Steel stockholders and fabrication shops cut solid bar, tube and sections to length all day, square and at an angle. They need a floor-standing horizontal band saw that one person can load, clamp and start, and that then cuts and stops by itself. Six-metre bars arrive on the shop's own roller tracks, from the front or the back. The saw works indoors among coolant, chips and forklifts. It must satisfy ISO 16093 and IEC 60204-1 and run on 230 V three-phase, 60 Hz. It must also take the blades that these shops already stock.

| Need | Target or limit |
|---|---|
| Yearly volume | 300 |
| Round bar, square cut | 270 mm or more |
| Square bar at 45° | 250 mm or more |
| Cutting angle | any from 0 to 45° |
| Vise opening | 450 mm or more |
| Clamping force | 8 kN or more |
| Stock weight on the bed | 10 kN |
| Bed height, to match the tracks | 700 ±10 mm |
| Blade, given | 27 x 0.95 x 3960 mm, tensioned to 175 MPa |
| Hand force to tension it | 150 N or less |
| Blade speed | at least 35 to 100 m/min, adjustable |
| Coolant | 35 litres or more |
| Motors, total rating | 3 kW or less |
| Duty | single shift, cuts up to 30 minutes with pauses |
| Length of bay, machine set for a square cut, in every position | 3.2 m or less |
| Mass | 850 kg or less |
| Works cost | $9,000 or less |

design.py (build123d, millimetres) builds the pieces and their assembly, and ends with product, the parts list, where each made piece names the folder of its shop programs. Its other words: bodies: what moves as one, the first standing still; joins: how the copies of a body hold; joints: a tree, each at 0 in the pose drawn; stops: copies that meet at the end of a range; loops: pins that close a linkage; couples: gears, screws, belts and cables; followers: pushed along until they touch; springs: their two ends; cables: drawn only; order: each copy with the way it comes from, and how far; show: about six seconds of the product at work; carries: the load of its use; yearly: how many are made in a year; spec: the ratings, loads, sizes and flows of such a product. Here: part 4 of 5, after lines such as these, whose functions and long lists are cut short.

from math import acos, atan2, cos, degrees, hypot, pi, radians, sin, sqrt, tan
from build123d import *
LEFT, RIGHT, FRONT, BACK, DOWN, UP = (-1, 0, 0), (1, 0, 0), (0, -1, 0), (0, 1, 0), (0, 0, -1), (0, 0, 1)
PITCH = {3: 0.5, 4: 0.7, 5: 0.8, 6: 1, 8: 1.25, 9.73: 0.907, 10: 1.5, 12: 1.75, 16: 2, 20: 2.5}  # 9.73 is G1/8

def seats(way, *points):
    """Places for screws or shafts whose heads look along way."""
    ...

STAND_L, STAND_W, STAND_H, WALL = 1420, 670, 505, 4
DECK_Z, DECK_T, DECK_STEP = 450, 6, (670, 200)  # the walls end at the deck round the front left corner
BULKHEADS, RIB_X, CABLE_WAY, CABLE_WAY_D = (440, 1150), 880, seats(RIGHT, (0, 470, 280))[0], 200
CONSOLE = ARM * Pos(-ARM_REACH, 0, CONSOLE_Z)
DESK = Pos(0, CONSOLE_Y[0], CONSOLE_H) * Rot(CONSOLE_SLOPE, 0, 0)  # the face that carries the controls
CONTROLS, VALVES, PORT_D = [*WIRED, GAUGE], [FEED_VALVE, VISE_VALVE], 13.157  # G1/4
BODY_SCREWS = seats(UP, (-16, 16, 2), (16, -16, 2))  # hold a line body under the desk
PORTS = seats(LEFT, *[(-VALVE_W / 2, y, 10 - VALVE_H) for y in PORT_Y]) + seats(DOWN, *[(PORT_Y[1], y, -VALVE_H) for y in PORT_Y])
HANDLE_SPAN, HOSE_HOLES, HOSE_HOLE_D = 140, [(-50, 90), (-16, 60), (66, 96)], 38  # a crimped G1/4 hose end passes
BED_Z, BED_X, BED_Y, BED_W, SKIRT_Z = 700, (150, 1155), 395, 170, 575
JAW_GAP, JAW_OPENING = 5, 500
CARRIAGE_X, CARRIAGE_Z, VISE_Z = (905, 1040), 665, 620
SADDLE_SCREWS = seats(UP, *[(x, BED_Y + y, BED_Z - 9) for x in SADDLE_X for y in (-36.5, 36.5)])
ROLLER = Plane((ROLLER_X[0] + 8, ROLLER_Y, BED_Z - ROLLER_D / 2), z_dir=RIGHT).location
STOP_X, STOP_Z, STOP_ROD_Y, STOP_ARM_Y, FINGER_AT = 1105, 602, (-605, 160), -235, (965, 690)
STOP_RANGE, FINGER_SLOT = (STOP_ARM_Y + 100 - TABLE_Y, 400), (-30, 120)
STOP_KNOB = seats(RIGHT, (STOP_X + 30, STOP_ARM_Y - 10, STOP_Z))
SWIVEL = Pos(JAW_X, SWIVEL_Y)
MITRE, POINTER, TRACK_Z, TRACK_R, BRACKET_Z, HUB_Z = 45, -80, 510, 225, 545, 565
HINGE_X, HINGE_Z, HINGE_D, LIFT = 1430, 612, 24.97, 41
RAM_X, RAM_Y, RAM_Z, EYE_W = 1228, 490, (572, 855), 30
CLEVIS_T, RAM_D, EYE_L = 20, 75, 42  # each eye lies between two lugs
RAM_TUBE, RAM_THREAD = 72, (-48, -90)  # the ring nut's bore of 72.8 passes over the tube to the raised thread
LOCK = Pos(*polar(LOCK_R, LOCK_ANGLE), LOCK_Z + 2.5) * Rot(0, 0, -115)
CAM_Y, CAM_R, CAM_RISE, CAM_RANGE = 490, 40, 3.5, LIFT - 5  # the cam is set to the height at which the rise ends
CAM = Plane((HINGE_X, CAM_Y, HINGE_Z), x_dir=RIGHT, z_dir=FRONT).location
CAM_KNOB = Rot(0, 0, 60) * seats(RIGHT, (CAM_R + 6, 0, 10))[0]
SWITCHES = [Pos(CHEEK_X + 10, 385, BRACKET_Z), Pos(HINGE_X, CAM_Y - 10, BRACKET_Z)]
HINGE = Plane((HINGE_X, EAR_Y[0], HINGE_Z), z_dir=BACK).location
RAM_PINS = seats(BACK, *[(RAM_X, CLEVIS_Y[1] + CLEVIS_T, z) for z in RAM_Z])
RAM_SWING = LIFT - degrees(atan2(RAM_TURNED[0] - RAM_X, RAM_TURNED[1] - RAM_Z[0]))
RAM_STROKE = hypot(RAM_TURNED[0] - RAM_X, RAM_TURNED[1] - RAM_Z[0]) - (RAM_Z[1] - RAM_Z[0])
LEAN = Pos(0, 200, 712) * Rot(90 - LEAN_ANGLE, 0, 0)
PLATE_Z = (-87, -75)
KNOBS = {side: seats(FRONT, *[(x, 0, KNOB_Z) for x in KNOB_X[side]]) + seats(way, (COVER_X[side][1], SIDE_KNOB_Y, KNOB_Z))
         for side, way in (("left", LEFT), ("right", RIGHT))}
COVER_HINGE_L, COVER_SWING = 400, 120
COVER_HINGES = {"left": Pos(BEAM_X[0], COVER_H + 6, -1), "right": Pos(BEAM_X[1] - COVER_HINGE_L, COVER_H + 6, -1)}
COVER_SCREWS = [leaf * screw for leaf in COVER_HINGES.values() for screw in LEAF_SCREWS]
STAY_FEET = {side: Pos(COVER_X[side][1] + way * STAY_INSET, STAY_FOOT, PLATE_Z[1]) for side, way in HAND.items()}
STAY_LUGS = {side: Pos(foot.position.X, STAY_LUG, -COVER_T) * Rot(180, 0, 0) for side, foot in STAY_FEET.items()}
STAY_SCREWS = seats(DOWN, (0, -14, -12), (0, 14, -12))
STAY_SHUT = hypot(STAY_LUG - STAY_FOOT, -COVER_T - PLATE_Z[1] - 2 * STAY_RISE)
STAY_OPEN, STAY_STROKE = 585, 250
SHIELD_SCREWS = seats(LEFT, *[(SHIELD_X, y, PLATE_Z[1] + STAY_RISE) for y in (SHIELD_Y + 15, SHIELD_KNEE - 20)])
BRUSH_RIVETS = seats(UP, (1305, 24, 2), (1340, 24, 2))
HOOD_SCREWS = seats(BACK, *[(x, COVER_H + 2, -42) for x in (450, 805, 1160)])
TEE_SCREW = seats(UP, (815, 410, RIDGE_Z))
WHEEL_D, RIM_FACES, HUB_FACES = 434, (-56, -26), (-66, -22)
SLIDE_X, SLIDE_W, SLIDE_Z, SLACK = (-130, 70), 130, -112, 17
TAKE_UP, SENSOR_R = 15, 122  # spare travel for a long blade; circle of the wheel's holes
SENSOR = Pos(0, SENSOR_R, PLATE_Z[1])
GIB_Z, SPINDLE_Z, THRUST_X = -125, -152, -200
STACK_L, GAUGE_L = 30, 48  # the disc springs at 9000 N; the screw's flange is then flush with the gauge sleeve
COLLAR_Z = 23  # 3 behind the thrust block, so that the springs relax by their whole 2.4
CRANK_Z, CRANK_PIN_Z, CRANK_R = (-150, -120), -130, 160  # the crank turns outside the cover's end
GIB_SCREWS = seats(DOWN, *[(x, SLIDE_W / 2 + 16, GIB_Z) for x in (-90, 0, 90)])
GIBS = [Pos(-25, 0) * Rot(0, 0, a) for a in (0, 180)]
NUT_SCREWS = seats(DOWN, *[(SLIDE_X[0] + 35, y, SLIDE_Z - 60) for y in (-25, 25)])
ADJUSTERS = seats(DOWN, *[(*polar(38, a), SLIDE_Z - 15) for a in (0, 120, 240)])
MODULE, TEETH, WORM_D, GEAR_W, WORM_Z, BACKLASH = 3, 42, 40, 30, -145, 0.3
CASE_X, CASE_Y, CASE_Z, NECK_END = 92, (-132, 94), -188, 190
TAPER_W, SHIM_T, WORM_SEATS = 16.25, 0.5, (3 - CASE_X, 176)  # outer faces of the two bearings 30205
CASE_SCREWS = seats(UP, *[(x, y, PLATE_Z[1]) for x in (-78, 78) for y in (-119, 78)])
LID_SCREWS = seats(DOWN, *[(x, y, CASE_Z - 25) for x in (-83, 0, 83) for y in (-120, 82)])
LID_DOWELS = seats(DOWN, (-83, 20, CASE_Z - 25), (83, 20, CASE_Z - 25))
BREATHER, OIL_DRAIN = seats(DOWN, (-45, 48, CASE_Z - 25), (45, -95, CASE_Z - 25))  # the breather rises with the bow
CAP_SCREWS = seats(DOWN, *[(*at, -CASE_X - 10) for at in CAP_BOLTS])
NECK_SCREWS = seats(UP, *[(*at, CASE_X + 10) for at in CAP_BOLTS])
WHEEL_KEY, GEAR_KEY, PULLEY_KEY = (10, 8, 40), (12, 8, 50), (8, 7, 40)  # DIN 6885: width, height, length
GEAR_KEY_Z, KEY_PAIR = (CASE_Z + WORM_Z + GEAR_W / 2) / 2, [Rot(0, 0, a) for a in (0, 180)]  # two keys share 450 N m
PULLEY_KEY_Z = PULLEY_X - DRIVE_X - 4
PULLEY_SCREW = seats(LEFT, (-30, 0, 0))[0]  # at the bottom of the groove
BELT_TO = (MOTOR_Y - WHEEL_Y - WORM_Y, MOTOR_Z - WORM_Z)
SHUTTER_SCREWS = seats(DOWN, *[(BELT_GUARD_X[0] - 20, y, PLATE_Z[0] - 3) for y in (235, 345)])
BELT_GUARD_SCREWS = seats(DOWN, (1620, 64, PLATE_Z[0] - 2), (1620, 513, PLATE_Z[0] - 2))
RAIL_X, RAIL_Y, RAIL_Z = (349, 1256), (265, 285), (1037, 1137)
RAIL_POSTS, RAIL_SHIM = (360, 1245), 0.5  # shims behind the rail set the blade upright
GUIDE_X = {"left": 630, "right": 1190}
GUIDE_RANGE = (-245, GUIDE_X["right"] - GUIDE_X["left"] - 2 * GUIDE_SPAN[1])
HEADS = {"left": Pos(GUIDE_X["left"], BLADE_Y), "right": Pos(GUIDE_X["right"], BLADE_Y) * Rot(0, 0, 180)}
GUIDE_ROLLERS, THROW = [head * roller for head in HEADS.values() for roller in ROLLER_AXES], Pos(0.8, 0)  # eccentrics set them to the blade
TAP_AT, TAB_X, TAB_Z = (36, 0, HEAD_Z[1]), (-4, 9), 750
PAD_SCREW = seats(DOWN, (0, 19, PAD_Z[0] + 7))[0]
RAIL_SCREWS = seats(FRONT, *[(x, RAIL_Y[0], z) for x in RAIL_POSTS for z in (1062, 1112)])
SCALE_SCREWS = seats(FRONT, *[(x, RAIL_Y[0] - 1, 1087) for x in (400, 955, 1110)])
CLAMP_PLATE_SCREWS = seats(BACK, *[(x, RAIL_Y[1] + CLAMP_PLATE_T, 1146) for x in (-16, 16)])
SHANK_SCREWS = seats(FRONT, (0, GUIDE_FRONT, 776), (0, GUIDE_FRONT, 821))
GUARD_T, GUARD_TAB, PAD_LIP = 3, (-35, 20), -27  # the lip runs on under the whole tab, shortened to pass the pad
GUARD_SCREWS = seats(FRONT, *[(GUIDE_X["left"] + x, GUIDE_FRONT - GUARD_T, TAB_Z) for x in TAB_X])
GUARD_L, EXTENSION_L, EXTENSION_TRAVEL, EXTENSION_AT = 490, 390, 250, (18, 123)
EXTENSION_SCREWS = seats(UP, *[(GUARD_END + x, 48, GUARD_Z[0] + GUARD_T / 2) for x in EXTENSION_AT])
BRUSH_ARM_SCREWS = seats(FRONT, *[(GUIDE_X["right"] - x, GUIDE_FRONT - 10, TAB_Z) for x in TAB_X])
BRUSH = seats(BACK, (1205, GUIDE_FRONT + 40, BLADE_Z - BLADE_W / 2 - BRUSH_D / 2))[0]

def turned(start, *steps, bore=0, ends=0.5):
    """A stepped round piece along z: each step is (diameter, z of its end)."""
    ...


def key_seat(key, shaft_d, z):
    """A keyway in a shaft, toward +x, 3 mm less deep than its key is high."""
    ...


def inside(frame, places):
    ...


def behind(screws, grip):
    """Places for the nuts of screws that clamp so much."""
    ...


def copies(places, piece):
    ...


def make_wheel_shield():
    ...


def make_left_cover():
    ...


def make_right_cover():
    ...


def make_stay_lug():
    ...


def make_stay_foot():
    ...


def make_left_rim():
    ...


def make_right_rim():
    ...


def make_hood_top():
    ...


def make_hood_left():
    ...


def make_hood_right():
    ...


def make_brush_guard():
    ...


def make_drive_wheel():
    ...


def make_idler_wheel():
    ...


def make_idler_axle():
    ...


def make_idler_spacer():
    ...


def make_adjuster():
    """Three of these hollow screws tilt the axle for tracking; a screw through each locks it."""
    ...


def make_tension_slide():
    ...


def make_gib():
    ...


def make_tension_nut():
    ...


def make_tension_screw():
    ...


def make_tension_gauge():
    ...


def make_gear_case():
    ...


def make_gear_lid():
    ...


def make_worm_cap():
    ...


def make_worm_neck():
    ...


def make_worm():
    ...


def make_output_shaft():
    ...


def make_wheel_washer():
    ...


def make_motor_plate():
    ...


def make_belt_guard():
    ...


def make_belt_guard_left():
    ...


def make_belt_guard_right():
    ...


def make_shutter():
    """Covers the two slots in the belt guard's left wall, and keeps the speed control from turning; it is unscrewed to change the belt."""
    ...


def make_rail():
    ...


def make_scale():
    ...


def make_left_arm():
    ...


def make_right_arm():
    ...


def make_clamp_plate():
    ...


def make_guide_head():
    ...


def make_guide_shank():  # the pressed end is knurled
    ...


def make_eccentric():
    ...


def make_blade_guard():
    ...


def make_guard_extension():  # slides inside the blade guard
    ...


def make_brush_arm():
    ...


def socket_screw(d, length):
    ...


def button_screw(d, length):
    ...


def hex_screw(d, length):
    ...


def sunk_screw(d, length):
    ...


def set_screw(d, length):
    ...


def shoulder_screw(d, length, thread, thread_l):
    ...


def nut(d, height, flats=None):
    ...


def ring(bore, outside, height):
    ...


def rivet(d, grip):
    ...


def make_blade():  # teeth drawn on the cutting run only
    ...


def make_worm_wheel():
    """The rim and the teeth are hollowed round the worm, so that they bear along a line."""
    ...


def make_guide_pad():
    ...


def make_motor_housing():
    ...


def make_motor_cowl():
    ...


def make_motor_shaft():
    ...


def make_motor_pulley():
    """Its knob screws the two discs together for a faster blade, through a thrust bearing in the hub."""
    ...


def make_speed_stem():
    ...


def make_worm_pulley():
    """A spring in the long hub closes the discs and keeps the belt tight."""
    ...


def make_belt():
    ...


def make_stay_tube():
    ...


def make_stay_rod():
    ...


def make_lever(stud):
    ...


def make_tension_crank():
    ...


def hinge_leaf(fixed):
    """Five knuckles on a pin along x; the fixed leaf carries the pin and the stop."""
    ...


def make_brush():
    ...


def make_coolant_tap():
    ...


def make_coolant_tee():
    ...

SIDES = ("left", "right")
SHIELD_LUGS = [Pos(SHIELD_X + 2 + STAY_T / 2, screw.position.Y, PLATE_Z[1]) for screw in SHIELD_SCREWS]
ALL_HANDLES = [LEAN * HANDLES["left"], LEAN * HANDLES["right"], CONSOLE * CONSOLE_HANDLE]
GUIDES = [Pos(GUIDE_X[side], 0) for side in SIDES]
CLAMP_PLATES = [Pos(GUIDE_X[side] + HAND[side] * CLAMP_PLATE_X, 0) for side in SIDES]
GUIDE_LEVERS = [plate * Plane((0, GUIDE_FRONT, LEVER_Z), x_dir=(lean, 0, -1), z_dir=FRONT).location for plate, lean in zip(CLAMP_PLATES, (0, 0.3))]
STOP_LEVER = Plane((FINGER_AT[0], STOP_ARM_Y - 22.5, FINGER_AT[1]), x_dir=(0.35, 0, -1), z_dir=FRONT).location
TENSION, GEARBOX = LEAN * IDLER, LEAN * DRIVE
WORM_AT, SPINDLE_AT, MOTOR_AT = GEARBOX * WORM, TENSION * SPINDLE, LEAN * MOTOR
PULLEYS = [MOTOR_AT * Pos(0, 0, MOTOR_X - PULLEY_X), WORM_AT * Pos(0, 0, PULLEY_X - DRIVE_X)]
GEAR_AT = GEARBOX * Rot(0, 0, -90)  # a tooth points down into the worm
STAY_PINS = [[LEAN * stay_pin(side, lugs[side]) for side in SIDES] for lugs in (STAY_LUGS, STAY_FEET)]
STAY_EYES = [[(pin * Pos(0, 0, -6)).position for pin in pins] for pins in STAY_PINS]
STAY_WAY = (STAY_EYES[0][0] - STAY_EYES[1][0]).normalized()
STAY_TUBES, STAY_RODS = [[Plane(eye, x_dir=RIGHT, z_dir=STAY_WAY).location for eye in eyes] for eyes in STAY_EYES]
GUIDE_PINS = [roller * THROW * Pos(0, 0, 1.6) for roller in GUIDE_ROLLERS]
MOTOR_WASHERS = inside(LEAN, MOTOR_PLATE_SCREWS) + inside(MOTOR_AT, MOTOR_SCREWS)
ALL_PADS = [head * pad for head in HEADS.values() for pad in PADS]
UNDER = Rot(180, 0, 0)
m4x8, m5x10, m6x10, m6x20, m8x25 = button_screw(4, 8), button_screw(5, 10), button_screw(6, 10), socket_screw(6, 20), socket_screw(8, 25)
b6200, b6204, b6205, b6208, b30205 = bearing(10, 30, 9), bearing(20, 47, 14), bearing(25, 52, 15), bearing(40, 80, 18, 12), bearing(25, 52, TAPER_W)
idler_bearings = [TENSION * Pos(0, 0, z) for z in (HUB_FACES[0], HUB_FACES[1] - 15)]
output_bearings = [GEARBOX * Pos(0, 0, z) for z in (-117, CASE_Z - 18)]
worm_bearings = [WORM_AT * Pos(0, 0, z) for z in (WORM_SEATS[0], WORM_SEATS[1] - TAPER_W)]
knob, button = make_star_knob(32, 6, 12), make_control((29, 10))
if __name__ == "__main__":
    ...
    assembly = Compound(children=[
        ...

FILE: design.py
        TENSION * make_tension_slide(),  # Tension slide-1
        *copies(inside(TENSION, GIBS), make_gib()),  # Gib

        *copies([TENSION * gib * screw for gib in GIBS for screw in GIB_SCREWS], socket_screw(10, 50)),  # Gib screw

        TENSION * make_tension_nut(),  # Tension nut-1
        *copies(inside(TENSION, NUT_SCREWS), socket_screw(12, 80)),  # Tension nut screw
        SPINDLE_AT * make_tension_screw(),  # Tension screw-1
        SPINDLE_AT * make_tension_gauge(),  # Tension gauge-1
        SPINDLE_AT * Pos(0, 0, -STACK_L - 10) * ring(20, 35, 10),  # Thrust bearing-1
        SPINDLE_AT * Pos(0, 0, -STACK_L) * ring(20.4, 40, STACK_L),  # Disc springs-1
        SPINDLE_AT * Pos(0, 0, COLLAR_Z) * ring(19.92, 32, 14),  # Shaft collar-1
        SPINDLE_AT * make_tension_crank(),  # Tension crank-1
        SPINDLE_AT * Plane((0, -15, CRANK_PIN_Z), z_dir=BACK).location * turned(0, (5, 30)),  # Crank pin-1
        TENSION * make_idler_axle(),  # Idler axle-1
        *copies(inside(TENSION, ADJUSTERS), make_adjuster()),  # Adjuster
        *copies(inside(TENSION, ADJUSTERS), socket_screw(8, 55)),  # Lock screw
        TENSION * make_idler_wheel(),  # Idler wheel-1
        *copies(idler_bearings, b6205[0]),  # Idler inner ring
        *copies(idler_bearings, b6205[1]),  # Idler outer ring
        TENSION * make_idler_spacer(),  # Idler spacer-1
        TENSION * Pos(0, 0, HUB_FACES[1]) * nut(20, 10),  # Idler nut-1
        TENSION * SENSOR * turned(-37, (12, 23)),  # Blade sensor-1
        *copies([TENSION * SENSOR, *behind([TENSION * SENSOR], 12)], nut(12, 4, 17)),  # Sensor nut
        GEARBOX * make_gear_case(),  # Gear case-1
        GEARBOX * make_gear_lid(),  # Gear lid-1
        *copies(inside(GEARBOX, CASE_SCREWS), socket_screw(12, 30)),  # Case screw
        *copies(inside(GEARBOX, LID_SCREWS), socket_screw(8, 40)),  # Lid screw
        *copies([GEARBOX * dowel * UNDER for dowel in LID_DOWELS], turned(0, (6, 36), ends=0.6)),  # Lid dowel
        GEARBOX * BREATHER * hex_screw(16, 16),  # Breather-1
        WORM_AT * make_worm_cap(),  # Worm cap-1
        WORM_AT * Pos(0, 0, WORM_SEATS[0] - SHIM_T) * ring(42, 51.8, SHIM_T),  # Worm shim-1
        WORM_AT * make_worm_neck(),  # Worm neck-1
        *copies(inside(WORM_AT, CAP_SCREWS + NECK_SCREWS), m6x20),  # Cap screw
        WORM_AT * make_worm(),  # Worm-1
        *copies(worm_bearings, b30205[0]),  # Worm inner ring
        *copies(worm_bearings, b30205[1]),  # Worm outer ring
        WORM_AT * Pos(0, 0, NECK_END - 7) * ring(25, 40, 7),  # Worm seal-1
        GEAR_AT * make_output_shaft(),  # Output shaft-1
        GEAR_AT * Pos(0, 0, WORM_Z - GEAR_W / 2) * make_worm_wheel(),  # Worm wheel-1
        *copies(inside(GEAR_AT, KEY_PAIR), key_seat(GEAR_KEY, 42, GEAR_KEY_Z)),  # Gear key
        *copies(output_bearings, b6208[0]),  # Output inner ring
        *copies(output_bearings, b6208[1]),  # Output outer ring
        GEARBOX * Pos(0, 0, PLATE_Z[0] - 8) * ring(40, 62, 8),  # Output seal-1
        GEAR_AT * make_drive_wheel(),  # Drive wheel-1
        *copies(inside(GEAR_AT, KEY_PAIR), key_seat(WHEEL_KEY, 35, sum(HUB_FACES) / 2)),  # Wheel key
        GEARBOX * make_wheel_washer(),  # Wheel washer-1
        GEARBOX * Pos(0, 0, HUB_FACES[1] + 5) * hex_screw(12, 25),  # Wheel screw-1
        LEAN * make_blade(),  # Blade-1
        LEAN * make_motor_plate(),  # Motor plate-1
        *copies(MOTOR_WASHERS, ring(10.5, 20, 2)),  # Motor washer
        *copies([washer * Pos(0, 0, 2) for washer in MOTOR_WASHERS], hex_screw(10, 25)),  # Motor screw
        MOTOR_AT * make_motor_housing(),  # Motor housing-1
        MOTOR_AT * make_motor_cowl(),  # Motor cowl-1
        MOTOR_AT * make_motor_shaft(),  # Motor shaft-1
        PULLEYS[0] * make_motor_pulley(),  # Motor pulley-1
        PULLEYS[0] * make_speed_stem(),  # Speed stem-1
        PULLEYS[0] * turned(90.1, (70, 112), ends=3),  # Speed knob-1
        PULLEYS[1] * make_worm_pulley(),  # Worm pulley-1
        *copies([pulley * PULLEY_SCREW * Pos(0, 0, sunk) for pulley, sunk in zip(PULLEYS, (0, -2))], set_screw(8, 16)),  # Pulley screw
        WORM_AT * key_seat(PULLEY_KEY, 24, PULLEY_KEY_Z),  # Pulley key-1
        PULLEYS[1] * Rot(0, 0, degrees(atan2(BELT_TO[1], BELT_TO[0]))) * make_belt(),  # Belt-1
        LEAN * make_shutter(),  # Shutter-1
        *copies(inside(LEAN, SHUTTER_SCREWS), m6x10),  # Shutter screw
        LEAN * make_belt_guard(),  # Belt guard-1
        LEAN * make_belt_guard_left(),  # Belt guard left-1
        LEAN * make_belt_guard_right(),  # Belt guard right-1
        *copies(inside(LEAN, BELT_GUARD_SCREWS + SHIELD_SCREWS + HOOD_SCREWS + COVER_SCREWS) + TEE_SCREW, m6x10),  # Guard screw
        LEAN * make_wheel_shield(),  # Wheel shield-1
        Location() * make_rail(),  # Rail-1
        *copies(behind(RAIL_SCREWS, RAIL_Y[1] - RAIL_Y[0]), ring(8.4, 16, RAIL_SHIM)),  # Rail shim
        *copies(RAIL_SCREWS, sunk_screw(8, 35)),  # Rail screw
        Location() * make_scale(),  # Scale-1
        *copies(SCALE_SCREWS, m5x10),  # Scale screw
        GUIDES[0] * make_left_arm(),  # Left arm-1
        GUIDES[1] * make_right_arm(),  # Right arm-1
        *copies(CLAMP_PLATES, make_clamp_plate()),  # Clamp plate
        *copies([plate * screw for plate in CLAMP_PLATES for screw in CLAMP_PLATE_SCREWS], m8x25),  # Clamp plate screw
        *copies(GUIDE_LEVERS, make_lever(70)),  # Guide lever
        *copies(HEADS.values(), make_guide_head()),  # Guide head
        *copies(HEADS.values(), make_guide_shank()),  # Guide shank
        *copies([guide * screw for guide in GUIDES for screw in SHANK_SCREWS], set_screw(8, 20)),  # Shank screw
        *copies(GUIDE_PINS, socket_screw(6, 25)),  # Guide pin
        *copies(behind(GUIDE_PINS, 0), ring(6.4, 12, 1.6)),  # Guide washer
        *copies(GUIDE_ROLLERS, make_eccentric()),  # Eccentric
        *copies([pin * UNDER for pin in GUIDE_ROLLERS], b6200[0]),  # Guide inner ring
        *copies([pin * UNDER for pin in GUIDE_ROLLERS], b6200[1]),  # Guide outer ring
        *copies(ALL_PADS, make_guide_pad()),  # Guide pad
        *copies([pad * PAD_SCREW for pad in ALL_PADS], socket_screw(6, 25)),  # Pad screw
        *copies([head * Pos(TAP_AT) for head in HEADS.values()], make_coolant_tap()),  # Coolant tap
        Location() * make_blade_guard(),  # Blade guard-1
        *copies(GUARD_SCREWS, m6x10),  # Blade guard screw
        LEAN * make_guard_extension(),  # Guard extension-1
        *copies(inside(LEAN, EXTENSION_SCREWS), button_screw(5, 14)),  # Extension screw
        *copies(behind(inside(LEAN, EXTENSION_SCREWS), GUARD_T + 2), ring(5.3, 10, 1)),  # Extension washer
        *copies(behind(inside(LEAN, EXTENSION_SCREWS), GUARD_T + 3), ring(5.3, 10, 0.5)),  # Wave washer
        *copies(behind(inside(LEAN, EXTENSION_SCREWS), GUARD_T + 3.6), nut(5, 4.7, 8) + ring(5, 7, 6.2)),  # Extension nut
        Location() * make_brush_arm(),  # Brush arm-1
        *copies(BRUSH_ARM_SCREWS, button_screw(6, 20)),  # Brush arm screw
        BRUSH * make_brush(),  # Brush-1
        BRUSH * shoulder_screw(10, 40, 8, 13),  # Brush pin-1
        Location() * make_hood_top(),  # Hood top-1
        Location() * make_hood_left(),  # Hood left-1
        Location() * make_hood_right(),  # Hood right-1
        TEE_SCREW[0] * make_coolant_tee(),  # Coolant tee-1
        LEAN * make_left_cover(),  # Left cover-1
        LEAN * make_left_rim(),  # Left rim-1
        LEAN * make_right_cover(),  # Right cover-1
        LEAN * make_right_rim(),  # Right rim-1
        *copies(inside(LEAN, COVER_HINGES.values()), hinge_leaf(fixed=True)),  # Fixed leaf
        *copies(inside(LEAN, COVER_HINGES.values()), hinge_leaf(fixed=False)),  # Moving leaf
        *copies(inside(LEAN, KNOBS["left"] + KNOBS["right"]), knob),  # Cover knob
        *copies(inside(LEAN, [*STAY_LUGS.values(), *SHIELD_LUGS]), make_stay_lug()),  # Stay lug
        *copies(inside(LEAN, STAY_FEET.values()), make_stay_foot()),  # Stay foot
        *copies([LEAN * foot * screw for foot in STAY_FEET.values() for screw in STAY_SCREWS], m6x20),  # Stay screw
        *copies(STAY_PINS[0] + STAY_PINS[1], shoulder_screw(8, 12, 6, 11)),  # Stay pin
        *copies(STAY_TUBES, make_stay_tube()),  # Stay tube
        *copies(STAY_RODS, make_stay_rod()),  # Stay rod
        Location() * make_brush_guard(),  # Brush guard-1
        *copies(inside(LEAN, BRUSH_RIVETS), rivet(5, 4)),  # Rivet
    ])


# ---------------------------------------------------------------- product
STEEL, SHEET, IRON, BAR, SHAFT = "mild steel S235", "steel DC01", "cast iron", "free-cutting steel 11SMnPb30", "steel C45"
GREY, RED, BLACK, BRIGHT, ZINC = "#6e6965 paint", "#e0101c paint", "blackened steel", "steel", "zinc steel"
MADE = {
    (STEEL, GREY): "Stand shell, Back wall, Floor, Tank wall, Bulkhead, Deck, Pan rim, Drip cover, Splash guard, Anchor lug, Drain socket, "
                   "Deck rib, Arm backing, Glass backing, Riser, Fence, Fence post, Stay lug, Stay foot, "
                   "Pump shelf, Shelf bracket, Drip tray, Clamp post, Arm plate, Arm bracket, Arm socket, Console arm, "
                   "Console flange, Console floor, Roller stand, Stop post, Track pad, Hinge barrel, Beam, Idler plate, Drive plate, Cheek, "
                   "Front ear, Hinge ear, Ram lug, Rail bracket, Side wall, Knob lug, Thrust block, Gear lid, Motor plate, "
                   "Mitre stop, Spine, Spine web, Cover lip, Tension gauge, Shutter, Roller web, Motor rib, Guard rest",
    (SHEET, GREY): "Hatch, Pump panel, Box shell, Box end, Box door, Console shell, Console end, Console handle end, Return guard, "
                   "Belt guard, Belt guard left, Belt guard right, Wheel shield, Hood top, Hood left, Hood right, Left cover, Left rim, "
                   "Right cover, Right rim, Brush guard",
    (STEEL, RED): "Blade guard",
    (SHEET, RED): "Guard extension",
    ("stainless steel 304", "stainless steel"): "Chip basket",
    ("spring steel", "black paint"): "Balance spring",
    (STEEL, "black paint"): "Shipping lug, Pivot foot",
    (STEEL, BLACK): "Stop arm, Clamp plate, Brush arm, Height cam",
    (STEEL, BRIGHT): "Track, Roller",
    (IRON, GREY): "Bed, Jaw, Swivel bracket, Drive wheel, Idler wheel, Gear case, Left arm, Right arm",
    (IRON, BRIGHT): "Gib, Tension nut",
    (SHAFT, BLACK): "Stop rod, Guide head, Carriage, Tension slide, Tension screw",
    (SHAFT, BRIGHT): "Rail, Pivot sleeve, Guide shank",
    (BAR, BLACK): "Stop finger, Adjuster, Eccentric, Roller spindle, Idler spacer, Wheel washer, Worm cap, Worm neck, Spring seat",
    ("alloy steel 42CrMo4", BRIGHT): "Idler axle, Output shaft",
    ("case-hardening steel 16MnCr5", BRIGHT): "Worm, Hinge shaft",
    ("phosphor bronze", "bronze"): "Thrust washer",
    ("aluminium 5052-H32", "#26262a paint"): "Scale",
}
STANDARD = {  # screws that stay put go in with medium thread locker
    "Shipping bolt": "ISO4017 M12x16", "Drain plug": "ISO4017 M12x16", "Hatch screw": "ISO7380 M4x8", "Panel screw": "ISO7380 M4x8",
    "Pump shelf screw": "ISO7380 M6x10", "Pump screw": "ISO4762 M6x12", "Pack screw": "ISO4017 M8x20", "Shelf screw": "ISO4017 M8x16",
    "Stand nut": "ISO4032 M8", "Hose clamp screw": "ISO4762 M6x30", "Box screw": "ISO7380 M5x12", "Switchgear screw": "ISO7380 M4x10",
    "Clinch nut": "CLINCH M5", "Earth screw": "ISO4017 M6x16", "Earth nut": "ISO4032 M6", "Arm plate screw": "ISO7380 M8x20",
    "Set screw": "ISO4026 M8x10", "Arm screw": "ISO4762 M8x50", "Pulley screw": "ISO4026 M8x16", "Flange nut": "ISO4032 M6",
    "Terminal screw": "ISO7380 M3x6", "Flange screw": "ISO7380 M6x16", "Console screw": "ISO7380 M5x10", "Handle screw": "ISO4762 M6x25",
    "Handle nut": "ISO4032 M6", "Leg screw": "ISO4017 M12x30", "Jaw screw": "ISO4762 M16x55", "Fence screw": "ISO10642 M10x20",
    "Vise nut": "ISO4035 M20x1.5", "Saddle screw": "ISO4762 M8x25", "Roller screw": "ISO4017 M8x20", "Lever washer": "ISO7089 M12",
    "Track screw": "ISO10642 M12x40", "Pivot screw": "ISO4762 M20x70", "Rest screw": "ISO4017 M16x40", "Rest nut": "ISO4035 M16",
    "Switch screw": "ISO4762 M5x16", "Striker": "ISO4017 M8x25", "Striker nut": "ISO4035 M8", "Hinge washer": "ISO7089 M16",
    "Hinge nut": "ISO4032 M16", "Gib screw": "ISO4762 M10x50", "Tension nut screw": "ISO4762 M12x80",
    "Lock screw": "ISO4762 M8x55", "Idler nut": "ISO4035 M20x1.5", "Case screw": "ISO4762 M12x30", "Lid screw": "ISO4762 M8x40",
    "Lid dowel": "ISO2338 6x36", "Cap screw": "ISO4762 M6x20", "Wheel screw": "ISO4017 M12x25", "Motor screw": "ISO4017 M10x25",
    "Guard screw": "ISO7380 M6x10", "Rail screw": "ISO10642 M8x35", "Scale screw": "ISO7380 M5x10",
    "Clamp plate screw": "ISO4762 M8x25", "Shank screw": "ISO4026 M8x20", "Guide pin": "ISO4762 M6x25", "Guide washer": "ISO7089 M6",
    "Blade guard screw": "ISO7380 M6x10", "Brush arm screw": "ISO7380 M6x20", "Stay screw": "ISO4762 M6x20", "Rivet": "RIVET 5x4",
    "Mitre screw": "ISO4017 M12x40", "Mitre nut": "ISO4035 M12", "Cam pin": "ISO2338 6x16",
    "Interlock screw": "ISO4762 M5x16", "Motor washer": "ISO7089 M10", "Pad screw": "ISO4762 M6x25",
    "Extension screw": "ISO7380 M5x14", "Extension washer": "ISO7089 M5", "Wave washer": "DIN137 M5", "Extension nut": "ISO7040 M5",
    "Valve screw": "ISO7380 M5x10", "Shutter screw": "ISO7380 M6x10", "Clip screw": "ISO7380 M5x10",
}


def thread(male, d, z0, z1, pitch=None, seat=Location()):
    return {"male": male, "d": d, "pitch": pitch or PITCH[d], "from": point(seat * Pos(0, 0, z0)), "to": point(seat * Pos(0, 0, z1))}


def unit(name, material, finish, grams, *threads, **words):
    return {"bought": name, "material": material, "finish": finish, "grams": grams, "threads": list(threads), **words}


def point(place):
    return list(place.position)


def axis(place):
    return list(Plane(place).z_dir)


def named(text):
    """'Pin-2, Screw*3' stands for the copies Pin-2, Screw-1, Screw-2 and Screw-3; a bare name for its first copy."""
    names = []
    for word in text.split(", "):
        name, _, count = word.partition("*")
        first, _, last = count.rpartition("..")
        names += [word] if word[-1].isdigit() and not count or word[0] == "@" else [f"{name}-{k}" for k in range(int(first or 1), int(last or 1) + 1)]
    return names


def joined(kind, host, text):
    return [[name, named(host)[0], kind] for name in named(text)]


def put(text, way=None, travel=40, **words):
    return {"put": named(text), **({"from": list(way), "travel": travel} if way else {}), **words}


def group(name, steps, *way, **words):
    return [{"group": name, "steps": steps}, put("@" + name, *way, **words)]


def moves(*legs):
    return [list(Vector(way) * length) for way, length in legs]

def hinge(name, on, place, **words):
    return {"name": name, "type": "hinge", "on": on, "moves": name, "at": point(place), "axis": axis(place), **words}


def slide(name, on, at, way, travel, **words):
    return {"name": name, "type": "slide", "on": on, "moves": name, "at": list(at), "axis": list(way), "range": list(travel), **words}


def cable(d, finish, **runs):
    """A smooth run through points, listed body by body; where a point is an Axis, the run lies along it."""
    route = [(body.replace("_", " "), stop) for body, stops in runs.items() for stop in stops]
    points = [stop.position if isinstance(stop, Axis) else Vector(stop) for _, stop in route]
    legs = [(end - start) / (end - start).length ** 2 for start, end in zip(points, points[1:])]
    through = []
    for (body, stop), at, before, after in zip(route, points, legs[:1] + legs, legs + legs[-1:]):
        way = before + after  # along the circle through the point and its neighbours
        if isinstance(stop, Axis):
            way = stop.direction * stop.direction.dot(way)
        through.append([body, list(at), list(way.normalized())])
    return {"d": d, "finish": finish, "through": through}


def on(frame, *points):
    return [point(frame * Pos(at)) for at in points]


def along(frame, way, *points):
    return [Axis(at, way).located(frame) for at in points]

PANEL_THREAD, PORT_THREAD = thread(True, 22, -1, -14, 1.5), thread(False, PORT_D, -45, -33, 1.337)
PULLEY_THREAD = thread(False, 8, 0, -16, seat=PULLEY_SCREW)
MOTOR_NAME = "IEC foot motor 100L B3, 2.2 kW, 1720 rpm, 230 V 3-phase 60 Hz, balanced to G 2.5"
VISE_NAME = "hydraulic cylinder 63/30 x 500, saddle mounted, 70 bar"
LIFT_NAME = "hydraulic cylinder 63/30 x 130, rod side vented, barrel 72 with a raised thread M75x2, rod M20x1.5, eye for a 20 mm pin, 70 bar"
PULLEY_NAME = "variable speed pulley 160 with a standing control knob, 75 to 150 pitch, bore 28, balanced to G 2.5"
BUTTON_NAME, STOP_NAME = "metal bezel push switch 22 mm, 1 NO, 24 V", "metal bezel push switch 22 mm, 1 NC, 24 V"
ESTOP_NAME = "low mushroom stop switch 22 mm, latching, 2 NC, 24 V"
SELECTOR_NAME, GAUGE_NAME = "metal bezel rotary switch 22 mm, on-off, 24 V", "pressure gauge 63, 0 to 60 bar, on a bulkhead stem"
HINGE_NAME, SWITCH_NAME, GLASS_NAME = "continuous hinge 400 long, with a stop at 120 degrees", "plunger limit switch IP67, 3 A 24 V", "fluid level gauge 104 mm"
STAY_NAME = f"gas spring 8/18, 250 N, stroke {STAY_STROKE}, {STAY_OPEN} between eyes of 8"
BEARINGS = {"Worm": ("tapered bearing 30205 J2, 25/52", 150), "Output": ("ball bearing 6208, 40 x 80 x 18", 370),
            "Idler": ("ball bearing 6205-2RS, 25 x 52 x 15", 130), "Roller": ("ball bearing 6204-2RS, 20 x 47 x 14", 110),
            "Guide": ("ball bearing 6200-2RS, 10 x 30 x 9", 32)}
UNITS = {
    "Coolant pump": unit("self-priming coolant pump 230 V 3-phase 90 W, with inlet screen", "cast iron", "black paint", 5000),
    "Power pack": unit("hydraulic power pack 230 V 3-phase 370 W, 35 bar, with relief, check and 4 solenoid valves", "steel", "black paint", 24000),
    "Switchgear": unit("motor starter set 230 V 15 A: 3 contactors with overloads, fuses, 24 V transformer, safety relay, terminals", "pa66", "grey plastic", 4500),
    "Sight glass": unit(GLASS_NAME, "aluminium", "aluminium", 180), "Sight tube": unit(GLASS_NAME, "glass", "clear", 15),
    "Terminals": unit("feed-through terminal row, 16 poles, 1.5 mm2, 250 V, with fixing feet", "pa66", "grey plastic", 70),
    **{f"{where} grommet": unit(f"open rubber grommet for a {hole} mm hole in a {t} mm panel", "rubber NBR", "black rubber", 4)
       for where, hole, t in (("Console", HOSE_HOLE_D, 3), ("Bow", 18, 2), ("Box", 42, WALL + 2),
                              ("Deck", 18, DECK_T), ("Tank", 18, WALL), ("Bulkhead", CABLE_WAY_D, WALL))},
    "Riser bush": unit("push-in end bush for 1 1/2 in pipe", "rubber NBR", "black rubber", 12),
    "Isolator": unit("lockable main switch 3 poles, 25 A 400 V, for a 22 mm hole", "pa66", "red plastic", 180, PANEL_THREAD),
    "Cord gland": unit("cable gland M22x1.5 with strain relief, for 10 to 14 mm", "pa66", "grey plastic", 16, thread(True, 22, -1, -12, 1.5)),
    "Earth lug": unit("ring terminal M6, 2.5 mm2", "copper", "copper", 0.6),
    "Sealing ring": unit("copper seal washer 12 x 18 x 1.5", "copper", "copper", 2),
    "Glass screw": unit("hollow bolt M10x30 with seals, for the level gauge", "steel", ZINC, 25, thread(True, 10, -16, -30)),
    "Blade sensor": unit("inductive rotation monitor M12x1, 8 mm range, 24 V", "brass", "chrome", 45, thread(True, 12, -30, 15, 1)),
    "Sensor nut": unit("thin brass nut M12x1", "brass", "chrome", 4, thread(False, 12, 0, 4, 1)),
    "Stay tube": unit(STAY_NAME, "steel", "black paint", 260), "Stay rod": unit(STAY_NAME, "steel, hard chromed", "chrome", 120),
    "Stay pin": unit("fitted shoulder bolt 8 x 12, M6", "steel", BLACK, 13, thread(True, 6, -12, -23)),
    "Worm shim": unit("shim DIN 988, 42 x 52, chosen from 0.1 to 1 to set the bearings", "steel", BRIGHT, 3),
    "Hose clamp": unit("hose clamp DIN 3015, 10 mm", "PP", "dark grey plastic", 40),
    "Cable clip": unit("rubber-lined P-clip DIN 3016, 28 mm, band 12 wide, M5", "steel", ZINC, 16),
    "Cable tie": unit("cable tie 7.6 x 200", "PA6", "white plastic", 3, flexible=True),
    "Hose tie": unit("cable tie 4.8 x 120", "PA6", "white plastic", 1, flexible=True),
    "Door gasket": unit("self-adhesive closed-cell EPDM foam seal, 3 thick", "foam", "black rubber", 8),
    "Track shim": unit("peelable steel shim 12.5 x 60 x 1", "steel", BRIGHT, 21),
    "Pivot shim": unit("peelable steel shim 20.5 x 80 x 1", "steel", BRIGHT, 36),
    "Rail shim": unit("shim DIN 988, 8 x 16, chosen from 0.1 to 1", "steel", BRIGHT, 0.6),
    "Guide pad": unit("band saw guide pad 18 x 25, carbide faced, for an M6 screw", "steel, carbide faced", BLACK, 85),
    "Interlock switch": unit("key-operated safety switch IP67, 2 NC positive opening, 24 V", "PA6-GF30", "red plastic", 80),
    "Interlock key": unit("angled actuator key for a safety switch", STEEL, BRIGHT, 12),
    # the shop can't plunge-hob a throated wheel, so it is bought
    "Worm wheel": unit("throated worm wheel, module 3, 42 teeth, right hand, for a 40 mm worm, bore 42 H7", "phosphor bronze", "bronze", 3300),
    "Button": unit(BUTTON_NAME, "zinc", "chrome", 45, PANEL_THREAD), "Button cap": unit(BUTTON_NAME, "PC", "#3a3f3a plastic", 2),
    "Stop button": unit(STOP_NAME, "zinc", "chrome", 45, PANEL_THREAD), "Stop cap": unit(STOP_NAME, "PC", "red plastic", 2),
    "Emergency stop": unit(ESTOP_NAME, "pa66", "#d8c070 plastic", 45, PANEL_THREAD), "Mushroom head": unit(ESTOP_NAME, "PC", "red plastic", 12),
    "Power lamp": unit("signal lamp 22 mm, LED, 24 V AC/DC, white, screw terminals", "PC", "chrome", 25, PANEL_THREAD),
    "Selector": unit(SELECTOR_NAME, "zinc", "chrome", 45, PANEL_THREAD), "Selector grip": unit(SELECTOR_NAME, "pa66", "black plastic", 5),
    "Feed valve": unit("cartridge needle valve M22x1.5 with O-ring, 70 bar, with dial knob", "steel", "aluminium", 200, PANEL_THREAD),
    "Vise valve": unit("cartridge pressure reducing valve M22x1.5 with O-ring, 70 bar, with lever", "steel", "aluminium", 350, PANEL_THREAD),
    "Valve body": unit("line body for an M22x1.5 cartridge, 4 ports G1/4, spare ones plugged, 2 fixing holes M5", "aluminium", "aluminium", 275,
                       thread(False, 22, 0, -14, 1.5), *[thread(False, PORT_D, 0, -12, 1.337, port) for port in PORTS],
                       *[thread(False, 5, -2, -14, seat=screw) for screw in BODY_SCREWS]),
    "Gauge": unit(GAUGE_NAME, "stainless steel", "chrome", 220, PANEL_THREAD, PORT_THREAD),
    "Gauge dial": unit(GAUGE_NAME, "aluminium", "white paint", 5),
    "Panel nut": unit("panel nut M22x1.5", "zinc", ZINC, 6, thread(False, 22, 0, 5, 1.5)),
    "Handle": unit("bridge handle, holes 140 apart", "PA6-GF30", "black plastic", 70),
    "Vise barrel": unit(VISE_NAME, "steel", "black paint", 7500, *[thread(False, 8, -13, -30, seat=screw) for screw in SADDLE_SCREWS]),
    "Vise rod": unit(VISE_NAME, "steel, hard chromed", "chrome", 3900, thread(True, 20, CARRIAGE_X[1] - 10, CARRIAGE_X[1] + 14, 1.5)),
    "Lift barrel": unit(LIFT_NAME, "steel", "black paint", 3500, thread(True, RAM_D, *RAM_THREAD, 2)),
    "Lift rod": unit(LIFT_NAME, "steel, hard chromed", "chrome", 1600, thread(True, 20, EYE_L - 20, EYE_L + 8, 1.5)),
    "Rod eye": unit("cylinder rod eye M20x1.5, for a 20 mm pin", "steel", BLACK, 400, thread(False, 20, EYE_L - 24, EYE_L, 1.5)),
    "Ring nut": unit("slotted round nut KM15, M75x2", "steel", BLACK, 330, thread(False, RAM_D, 0, 13, 2)),
    "Ram pin": unit("hardened clevis pin 20 x 75, headed, with a circlip groove", "steel", BLACK, 210),
    "Ram circlip": unit("external circlip DIN 471, 20 x 1.2", "spring steel", BLACK, 1.3),
    "Cam circlip": unit("external circlip DIN 471, 60 x 2", "spring steel", BLACK, 13),
    "Brush pin": unit("fitted shoulder bolt 10 x 40, M8", "steel", BLACK, 40, thread(True, 8, -40, -53)),
    **{name: unit(f"adjustable clamping lever M12 x {stud}, lever 108 mm, zinc", "zinc", "black paint", 300, thread(True, 12, 0, -stud))
       for name, stud in (("Stop lever", 40), ("Mitre lever", 55), ("Guide lever", 70))},
    "Stop knob": unit("star knob 50, M10x20 stud, DIN 6336", "PA6-GF30", "black plastic", 50, thread(True, 10, 0, -20)),
    "Cover knob": unit("star knob 32, M6x12 stud, DIN 6336", "PA6-GF30", "black plastic", 15, thread(True, 6, 0, -12)),
    "Cam knob": unit("star knob 32, M6x16 stud, DIN 6336", "PA6-GF30", "black plastic", 16, thread(True, 6, 0, -16)),
    "Limit switch": unit(SWITCH_NAME, "zinc", "black paint", 90), "Switch plunger": unit(SWITCH_NAME, "stainless steel", BRIGHT, 6),
    "Needle bearing": unit("drawn cup needle bearing HK2520, 25 x 32 x 20", "bearing steel 100Cr6", BRIGHT, 33),
    "Thrust bearing": unit("thrust ball bearing 51104, 20 x 35 x 10", "bearing steel 100Cr6", BRIGHT, 37),
    "Disc springs": unit("disc spring DIN 2093 A, 40 x 20.4 x 2.25, six nested pairs, 13000 N", "spring steel", BLACK, 200),  # drawn as one ring
    "Shaft collar": unit("clamp collar 20 x 32 x 14", "steel", BLACK, 55),
    "Crank pin": unit("heavy slotted pin ISO 8752, 5 x 30", "spring steel", BLACK, 4),
    "Tension crank": unit("crank handle DIN 469, 160, bore 16, with revolving grip", "cast iron", "black paint", 600),
    "Breather": unit("gearbox filler and breather M16x1.5", "brass", "brass", 45, thread(True, 16, 0, -16, 1.5)),
    **{f"{where} {side} ring": unit(name, "bearing steel 100Cr6", BRIGHT, round(share * grams))
       for where, (name, grams) in BEARINGS.items() for side, share in (("inner", 0.3), ("outer", 0.7))},
    "Worm seal": unit("radial lip seal DIN 3760, 25/40/7", "rubber NBR", "black rubber", 12),
    "Output seal": unit("radial lip seal DIN 3760, 40/62/8", "rubber NBR", "black rubber", 30),
    **{name: unit("round-ended key ISO 773, {} x {} x {}".format(*key), SHAFT, BRIGHT, 18)
       for name, key in (("Gear key", GEAR_KEY), ("Wheel key", WHEEL_KEY), ("Pulley key", PULLEY_KEY))},
    "Blade": unit("bimetal band saw blade 27 x 0.95 x 3960, 3 TPI", "spring steel", BRIGHT, 780, flexible=True),
    "Motor housing": unit(MOTOR_NAME, "aluminium", GREY, 21000), "Motor cowl": unit(MOTOR_NAME, STEEL, "black paint", 700),
    "Motor shaft": unit(MOTOR_NAME, SHAFT, BRIGHT, 1500),
    # the two pulleys are drawn at middle speed, with their discs fixed
    "Motor pulley": unit(PULLEY_NAME, "cast iron", BLACK, 4000, PULLEY_THREAD),
    "Speed stem": unit(PULLEY_NAME, "steel", BLACK, 150), "Speed knob": unit(PULLEY_NAME, "PA6-GF30", "black plastic", 100),
    "Worm pulley": unit("spring-loaded variable speed pulley 160, 75 to 150 pitch, bore 24, balanced to G 2.5", "cast iron", BLACK, 4200, PULLEY_THREAD),
    "Belt": unit("variable speed V-belt 28 x 8, pitch length 830", "rubber", "black rubber", 190, flexible=True),
    "Coolant tap": unit("mini ball valve G1/8 with hose tail", "brass", "brass", 40, thread(True, 9.73, 0, -8)),
    "Coolant tee": unit("hose tee block 6 mm", "brass", "brass", 50, thread(False, 6, -2, -12)),
    "Brush": unit("steel wire wheel brush 75 x 14 with bearing hub", "steel", "#5a5048 paint", 150),
    "Fixed leaf": unit(HINGE_NAME, STEEL, GREY, 330), "Moving leaf": unit(HINGE_NAME, STEEL, GREY, 210),
}
PIECES = {name: {"folder": name.lower().replace(" ", "_"), "material": material, "finish": finish}
          for (material, finish), names in MADE.items() for name in names.split(", ")}
PIECES |= {name: {"bought": size} for name, size in STANDARD.items()} | UNITS
PIECES["Tension screw"]["threads"] = [thread(True, 16, 44, 130)]
PIECES["Tension nut"]["threads"] = [thread(False, 16, 0, -50, seat=seats(LEFT, (SLIDE_X[0], 0, SPINDLE_Z))[0])]
PIECES["Gear lid"]["threads"] = [thread(False, 16, 0, -25, 1.5, BREATHER)]
PIECES["Adjuster"]["threads"] = [thread(True, 16, -13, -42, 1.5)]
PIECES["Tension slide"]["threads"] = [thread(False, 16, -15, -40, 1.5, screw) for screw in ADJUSTERS]

BODIES = {
    "stand": "Stand shell",
    "mitre": "Swivel bracket, Rest screw, Rest nut, Limit switch*2, Switch screw*4, Hinge shaft, Hinge washer*2, Hinge nut*2, Thrust washer*2, "
             "Ram pin-1, Ram circlip-1, Cable clip*2, Clip screw*2",
    "lift": "Beam, Idler plate, Drive plate, Cheek, Front ear, Hinge ear, Hinge barrel, Needle bearing*2, Ram lug*2, Ram pin-2, Rail bracket*2, "
            "Ram circlip-2, Cam pin, Cam circlip*2, Spine, Spine web, Motor rib, Guard rest, "
            "Stay lug*3..4, Bow grommet, Interlock switch*2, Interlock screw*4, Tension gauge, "
            "Shutter, Shutter screw*2, Speed stem, Motor washer*8, Rail shim*4, Guide pad*3..4, Pad screw*3..4, "
            "Striker, Striker nut, Blade sensor, Sensor nut*2, Stay foot*2, Stay screw*4, Stay pin*3..4, Drain plug-2, Sealing ring-2, Worm shim, "
            "Earth screw-2, Earth lug-2, "
            "Return guard, Knob lug*6, Thrust block, Gib*2, Gib screw*6, Thrust bearing, Disc springs, Gear case, Gear lid, Case screw*4, "
            "Lid screw*6, Lid dowel*2, Breather, Worm cap, Worm neck, Cap screw*8, Worm outer ring*2, Worm seal, Output outer ring*2, "
            "Output seal, Blade, Motor plate, Motor screw*8, Motor housing, Motor cowl, Belt, Belt guard, Belt guard left, Belt guard right, Guard screw*14, "
            "Wheel shield, Rail, Rail screw*4, Scale, Scale screw*3, Right arm, Clamp plate-2, Clamp plate screw*3..4, Guide lever-2, "
            "Guide head-2, Guide shank-2, Shank screw*3..4, Guide pin*4..6, Guide washer*4..6, Eccentric*4..6, Guide inner ring*4..6, "
            "Coolant tap-2, Brush arm, Brush arm screw*2, Brush pin, Hood top, Hood left, Hood right, Coolant tee, Fixed leaf*2",
    "lift barrel": "Lift barrel, Ring nut", "lift rod": "Lift rod, Rod eye, Spring seat, Balance spring",
    "height cam": "Height cam", "cam knob": "Cam knob", "speed": "Speed knob", "guard": "Guard extension",
    "vise": "Jaw-2, Jaw screw*3..4, Carriage, Vise rod, Vise nut",
    "roller": "Roller, Roller outer ring*2",
    "stop": "Stop arm", "finger": "Stop finger, Lever washer-2", "finger lock": "Stop lever", "stop knob": "Stop knob", "mitre lock": "Mitre lever",
    "motor": "Motor shaft, Motor pulley, Pulley screw-1",
    "worm": "Worm, Worm inner ring*2, Worm pulley, Pulley key, Pulley screw-2",
    "drive": "Output shaft, Worm wheel, Gear key*2, Output inner ring*2, Drive wheel, Wheel key*2, Wheel washer, Wheel screw",
    "crank": "Tension screw, Tension crank, Crank pin, Shaft collar",
    "tension": "Tension slide, Tension nut, Tension nut screw*2, Idler axle, Adjuster*3, Lock screw*3, Idler inner ring*2, Idler spacer, Idler nut",
    "idler": "Idler wheel, Idler outer ring*2",
    "guide": "Left arm, Clamp plate-1, Clamp plate screw*2, Guide head-1, Guide shank-1, Shank screw*2, Guide pin*3, Guide washer*3, Eccentric*3, "
             "Guide inner ring*3, Coolant tap-1, Blade guard, Blade guard screw*2, Guide pad*2, Pad screw*2, "
             "Extension screw*2, Extension washer*2, Wave washer*2, Extension nut*2",
    "guide lock": "Guide lever-1", "brush": "Brush", "lower switch": "Switch plunger-1", "upper switch": "Switch plunger-2",
    "left cover": "Left cover, Left rim, Moving leaf-1, Handle-1, Handle screw*2, Handle nut*2, Stay lug-1, Stay pin-1, "
                  "Side wall, Interlock key-1",
    "right cover": "Right cover, Right rim, Moving leaf-2, Handle-2, Handle screw*3..4, Handle nut*3..4, Brush guard, Rivet*2, Stay lug-2, Stay pin-2, "
                   "Cover lip, Interlock key-2",
    **{f"{side} stay {part}": f"Stay {part}-{n}" for n, side in enumerate(SIDES, 1) for part in ("tube", "rod")},
    **{f"guide roller {k}": f"Guide outer ring-{k}" for k in range(1, 7)},
    **{f"knob {k}": f"Cover knob-{k}" for k in range(1, 7)},
}


def clamp(name, on, place, pitch):
    """A knob or lever: its range is the quarter turn that loosens it, though it can be screwed right out"""
    return hinge(name, on, place, type="screw", pitch=pitch, range=[0, 90])


TURN_X, KNOB_TURNS, FINGER_RANGE = Plane.YZ.location * UNDER, 17 * 360, (FINGER_SLOT[0] + 6, FINGER_SLOT[1] - 6)
JOINTS = [
    clamp("mitre lock", "stand", SWIVEL * LOCK, PITCH[12]),
    hinge("mitre", "stand", SWIVEL * Pos(0, 0, TRACK_Z), range=[0, MITRE], after={"mitre lock": 90}, holds_by=["Lever washer-1", "Swivel bracket-1"]),
    hinge("lift", "mitre", HINGE, range=[0, LIFT], holds_by=["Lift rod-1", "Lift barrel-1"]),  # on oil that the valves shut in
    hinge("lift barrel", "lift", RAM_PINS[1], range=[-RAM_SWING, 0]),
    slide("lift rod", "lift barrel", (RAM_X, RAM_Y, RAM_Z[0]), DOWN, (0, RAM_STROKE)),
    slide("vise", "stand", (CARRIAGE_X[1], BED_Y, VISE_Z), LEFT, (-JAW_GAP, JAW_OPENING - JAW_GAP), holds_by=["Vise rod-1", "Vise barrel-1"]),
    hinge("roller", "stand", ROLLER),
    slide("stop", "stand", (STOP_X, STOP_ARM_Y, STOP_Z), FRONT, STOP_RANGE, type="turn-slide", range={"slide": STOP_RANGE, "turn": [-180, 180]},
          comes_out=True, after={"stop knob": 90}, holds_by=["Stop knob-1", "Stop rod-1"]),
    clamp("stop knob", "stop", STOP_KNOB[0], PITCH[10]),
    slide("finger", "stop", point(STOP_LEVER), RIGHT, FINGER_RANGE, after={"finger lock": 90}, holds_by=["Lever washer-2", "Stop arm-1"]),
    clamp("finger lock", "finger", STOP_LEVER, PITCH[12]),
    hinge("motor", "lift", MOTOR_AT), hinge("worm", "lift", WORM_AT * UNDER), hinge("drive", "lift", GEARBOX),
    hinge("crank", "lift", SPINDLE_AT, range=[-360 * SLACK / PITCH[16], 360 * TAKE_UP / PITCH[16]]),
    slide("tension", "lift", point(TENSION), RIGHT, (-TAKE_UP, SLACK)),  # a blade of nominal length is tight at 0, and goes no further
    hinge("idler", "tension", TENSION),
    slide("guide", "lift", (GUIDE_X["left"], RAIL_Y[0], RAIL_Z[1]), RIGHT, GUIDE_RANGE, after={"guide lock": 90}, holds_by=["Clamp plate-1", "Rail-1"]),
    # the right guide has the same clamp, but is set once and so counts as part of the bow
    clamp("guide lock", "guide", GUIDE_LEVERS[0], PITCH[12]),
    slide("guard", "guide", point(LEAN * EXTENSION_SCREWS[0]), LEFT, (0, EXTENSION_TRAVEL), after={"guide": GUIDE_RANGE[1]},
          holds_by=["Extension washer-1", "Guard extension-1"]),
    hinge("height cam", "lift", CAM * UNDER, range=[0, CAM_RANGE], after={"cam knob": 90}, holds_by=["Cam knob-1", "Hinge barrel-1"]),
    clamp("cam knob", "height cam", CAM * CAM_KNOB, PITCH[6]),
    hinge("brush", "lift", BRUSH), hinge("speed", "lift", PULLEYS[0]),
    slide("lower switch", "mitre", point(SWITCHES[0]), UP, (-4, 2)), slide("upper switch", "mitre", point(SWITCHES[1]), UP, (-3.5, 0)),
    *[hinge(f"guide roller {k + 1}", "guide" if k < 3 else "lift", pin) for k, pin in enumerate(GUIDE_ROLLERS)],
    *[hinge(f"knob {k + 1}", "lift", LEAN * knob, type="screw", pitch=PITCH[6], range=[0, KNOB_TURNS], comes_out=True)
      for k, knob in enumerate(KNOBS["left"] + KNOBS["right"])],
    *[hinge(f"{side} cover", "lift", LEAN * COVER_HINGES[side] * TURN_X, range=[0, COVER_SWING], holds_by=named(f"Stay rod-{n}, Stay tube-{n}"),
            after={f"knob {3 * n - k}": KNOB_TURNS for k in range(3)}) for n, side in enumerate(SIDES, 1)],
    *[hinge(f"{side} stay tube", f"{side} cover", pin) for side, pin in zip(SIDES, STAY_PINS[0])],

    *[slide(f"{side} stay rod", f"{side} stay tube", eye, -STAY_WAY, (STAY_OPEN - STAY_STROKE - STAY_SHUT, STAY_OPEN - STAY_SHUT))
      for side, eye in zip(SIDES, STAY_EYES[1])],
]

JOINS = [
    *joined("weld", "Stand shell", "Back wall, Floor, Tank wall, Deck, Pan rim, Drip cover, Anchor lug*4, Drain socket, Arm backing, Glass backing"),
    *joined("weld", "Floor", "Back wall, Tank wall, Bulkhead*2"),
    *joined("weld", "Deck", "Back wall, Pan rim, Splash guard, Shipping lug, Clamp post, Roller stand, Stop post, Track pad*3, Pivot foot"),
    *joined("weld", "Deck", "Deck rib, Riser, Fence post, Mitre stop*2"), *joined("rests", "Deck", "Chip basket*2"),
    *joined("glue", "Box door", "Door gasket"), *joined("weld", "Box shell", "Back wall, Box end*2"),
    *joined("press", "Box shell", "Clinch nut*4"), *joined("press", "Console shell", "Clinch nut*5..8"), *joined("press", "Riser", "Riser bush"),
    *joined("weld", "Roller stand", "Roller web"),
    *joined("weld", "Shelf bracket", "Drip tray"), *joined("weld", "Arm bracket", "Arm plate, Arm socket"),
    *joined("weld", "Console arm", "Console flange"), *joined("weld", "Console shell", "Console end, Console handle end"),
    *joined("tie", "Console arm", "Cable tie*5"),
    *joined("weld", "Beam", "Idler plate, Drive plate, Rail bracket*2, Return guard"),
    *joined("weld", "Idler plate", "Thrust block, Knob lug*2, Knob lug-5, Guard rest"), *joined("weld", "Thrust block", "Tension gauge"),
    *joined("weld", "Drive plate", "Cheek, Knob lug*3..4, Knob lug-6, Stay lug*3..4, Spine, Spine web, Front ear"),
    *joined("weld", "Spine web", "Cheek, Spine"), *joined("weld", "Motor rib", "Drive plate, Spine"),
    *joined("weld", "Cheek", "Front ear, Hinge ear, Ram lug*2"), *joined("weld", "Hinge barrel", "Front ear, Hinge ear"),
    *joined("weld", "Belt guard", "Belt guard left, Belt guard right"), *joined("weld", "Hood top", "Hood left, Hood right"),
    *joined("weld", "Left cover", "Left rim, Moving leaf-1, Stay lug-1, Side wall, Interlock key-1"),
    *joined("weld", "Right cover", "Right rim, Moving leaf-2, Stay lug-2, Cover lip, Interlock key-2"),
    *joined("press", "Hinge barrel", "Needle bearing*2, Cam pin"), *joined("press", "Roller", "Roller outer ring*2"),
    *joined("press", "Roller spindle", "Roller inner ring*2"), *joined("press", "Idler wheel", "Idler outer ring*2"),
    *joined("press", "Worm", "Worm inner ring*2"), *joined("press", "Output shaft", "Output inner ring*2"),
    *joined("press", "Gear case", "Output outer ring-1, Output seal, Worm outer ring-1, Lid dowel*2"),
    *joined("press", "Worm neck", "Worm outer ring-2, Worm seal"),
    *joined("press", "Tension screw", "Crank pin"), *joined("clamp", "Tension screw", "Shaft collar"), *joined("crimp", "Gauge", "Gauge dial"),
    *joined("glue", "Gear case", "Gear lid, Worm cap, Worm neck"),  # flange sealant under the screws
    *joined("snap", "Ram pin-1", "Ram circlip-1"), *joined("snap", "Ram pin-2", "Ram circlip-2"), *joined("snap", "Hinge barrel", "Cam circlip*2"),
    *joined("press", "Guide head-1", "Guide shank-1"), *joined("press", "Guide head-2", "Guide shank-2"),
]

OUT, IN, SLOPE_UP, SLOPE_DOWN = axis(LEAN), axis(LEAN * UNDER), axis(LEAN * Rot(-90, 0, 0)), axis(LEAN * Rot(90, 0, 0))
ON_DESK, UNDER_DESK, AT_HANDLE = axis(CONSOLE * DESK), axis(CONSOLE * DESK * UNDER), axis(ALL_HANDLES[2])
BEHIND_HANDLE, TO_OPERATOR = axis(ALL_HANDLES[2] * UNDER), axis(CONSOLE * Rot(90, 0, 0))


def guide_steps(k, arm, lever_way):
    """A guide head with its rollers, hung from its arm and clamped on the rail."""
    steps = [put(f"Guide head-{k}"), put(f"Guide shank-{k}", UP, 60)]
    for n, way in zip(range(3 * k - 2, 3 * k + 1), (DOWN, DOWN, lever_way)):
        steps += [put(text, way, 60) for text in (f"Eccentric-{n}", f"Guide inner ring-{n}, Guide outer ring-{n}", f"Guide washer-{n}", f"Guide pin-{n}")]
    steps += [put(f"{name}*{2 * k - 1}..{2 * k}", DOWN) for name in ("Guide pad", "Pad screw")]
    steps += [put(f"Coolant tap-{k}", UP, 20), put(arm, UP, 90), put(f"Shank screw*{2 * k - 1}..{2 * k}", FRONT)]
    return [*group(arm, steps, FRONT, 120), put(f"Clamp plate-{k}", BACK, 30), put(f"Clamp plate screw*{2 * k - 1}..{2 * k}", BACK, 35),
            put(f"Guide lever-{k}", FRONT, 80)]


def cover_steps(k, side, lugs):
    pair, inward = f"{2 * k - 1}..{2 * k}", (RIGHT, LEFT)[k - 1]
    steps = [put(f"{side} cover"), put(f"{side} rim", IN), put(f"Stay lug-{k}, Interlock key-{k}, {lugs}", IN, 80),
             put(f"Fixed leaf-{k}, Moving leaf-{k}", SLOPE_UP),
             put(f"Handle-{k}", OUT), put(f"Handle screw*{pair}", OUT), put(f"Handle nut*{pair}", IN), put(f"Stay tube-{k}, Stay rod-{k}", IN, 80),
             put(f"Stay pin-{k}", inward), put(f"Stay foot-{k}", IN), put(f"Stay pin-{k + 2}", inward)]
    return [*group(f"{side} cover", steps + [put("Brush guard", OUT), put("Rivet*2", OUT)] * (k - 1), OUT, 100), put(f"Stay screw*{pair}", IN)]


ORDER = [
    put("Stand shell"), put("Arm backing", RIGHT), put("Glass backing", BACK), put("Floor", BACK, 680), put("Tank wall", UP, 470),
    put("Bulkhead*2", UP, 470), put("Back wall", BACK), *group("deck", [put("Deck"), put("Deck rib", DOWN), put("Riser", UP, 80)], UP, 130),
    put("Anchor lug*2, Drain socket", LEFT), put("Anchor lug*3..4", RIGHT),
    put("Pan rim, Splash guard, Shipping lug, Clamp post, Roller stand, Stop post, Track pad*3, Pivot foot, Fence post, Mitre stop*2", UP, 80),
    put("Roller web", UP, 240), put("Drip cover", UP, 80),
    *group("box", [put("Box shell"), put("Clinch nut*4", FRONT), put("Box end-2", UP), put("Box end-1", DOWN)], BACK, 60),
    put("Shipping bolt", FRONT), put("Sealing ring-1", LEFT), put("Drain plug-1", LEFT), put("Box grommet", BACK, 12),
    put("Tank grommet", BACK, 420), put("Bulkhead grommet*2", RIGHT, 12), put("Deck grommet, Riser bush", UP),
    *group("pump", [put("Pump shelf"), put("Coolant pump", UP), put("Pump screw*2", UP)], path=[[0, 0, 38], [-140, 0, 0]]),
    put("Pump shelf screw*2", LEFT), put("Pump panel", LEFT), put("Panel screw*4", LEFT),
    put("Sight glass, Sight tube", FRONT), put("Glass screw*2", FRONT), put("Hose clamp", FRONT), put("Hose clamp screw*2", FRONT),
    *group("shelf", [put("Shelf bracket"), put("Drip tray", UP)], FRONT, 60), put("Shelf screw*2", FRONT), put("Stand nut*5..6", BACK),
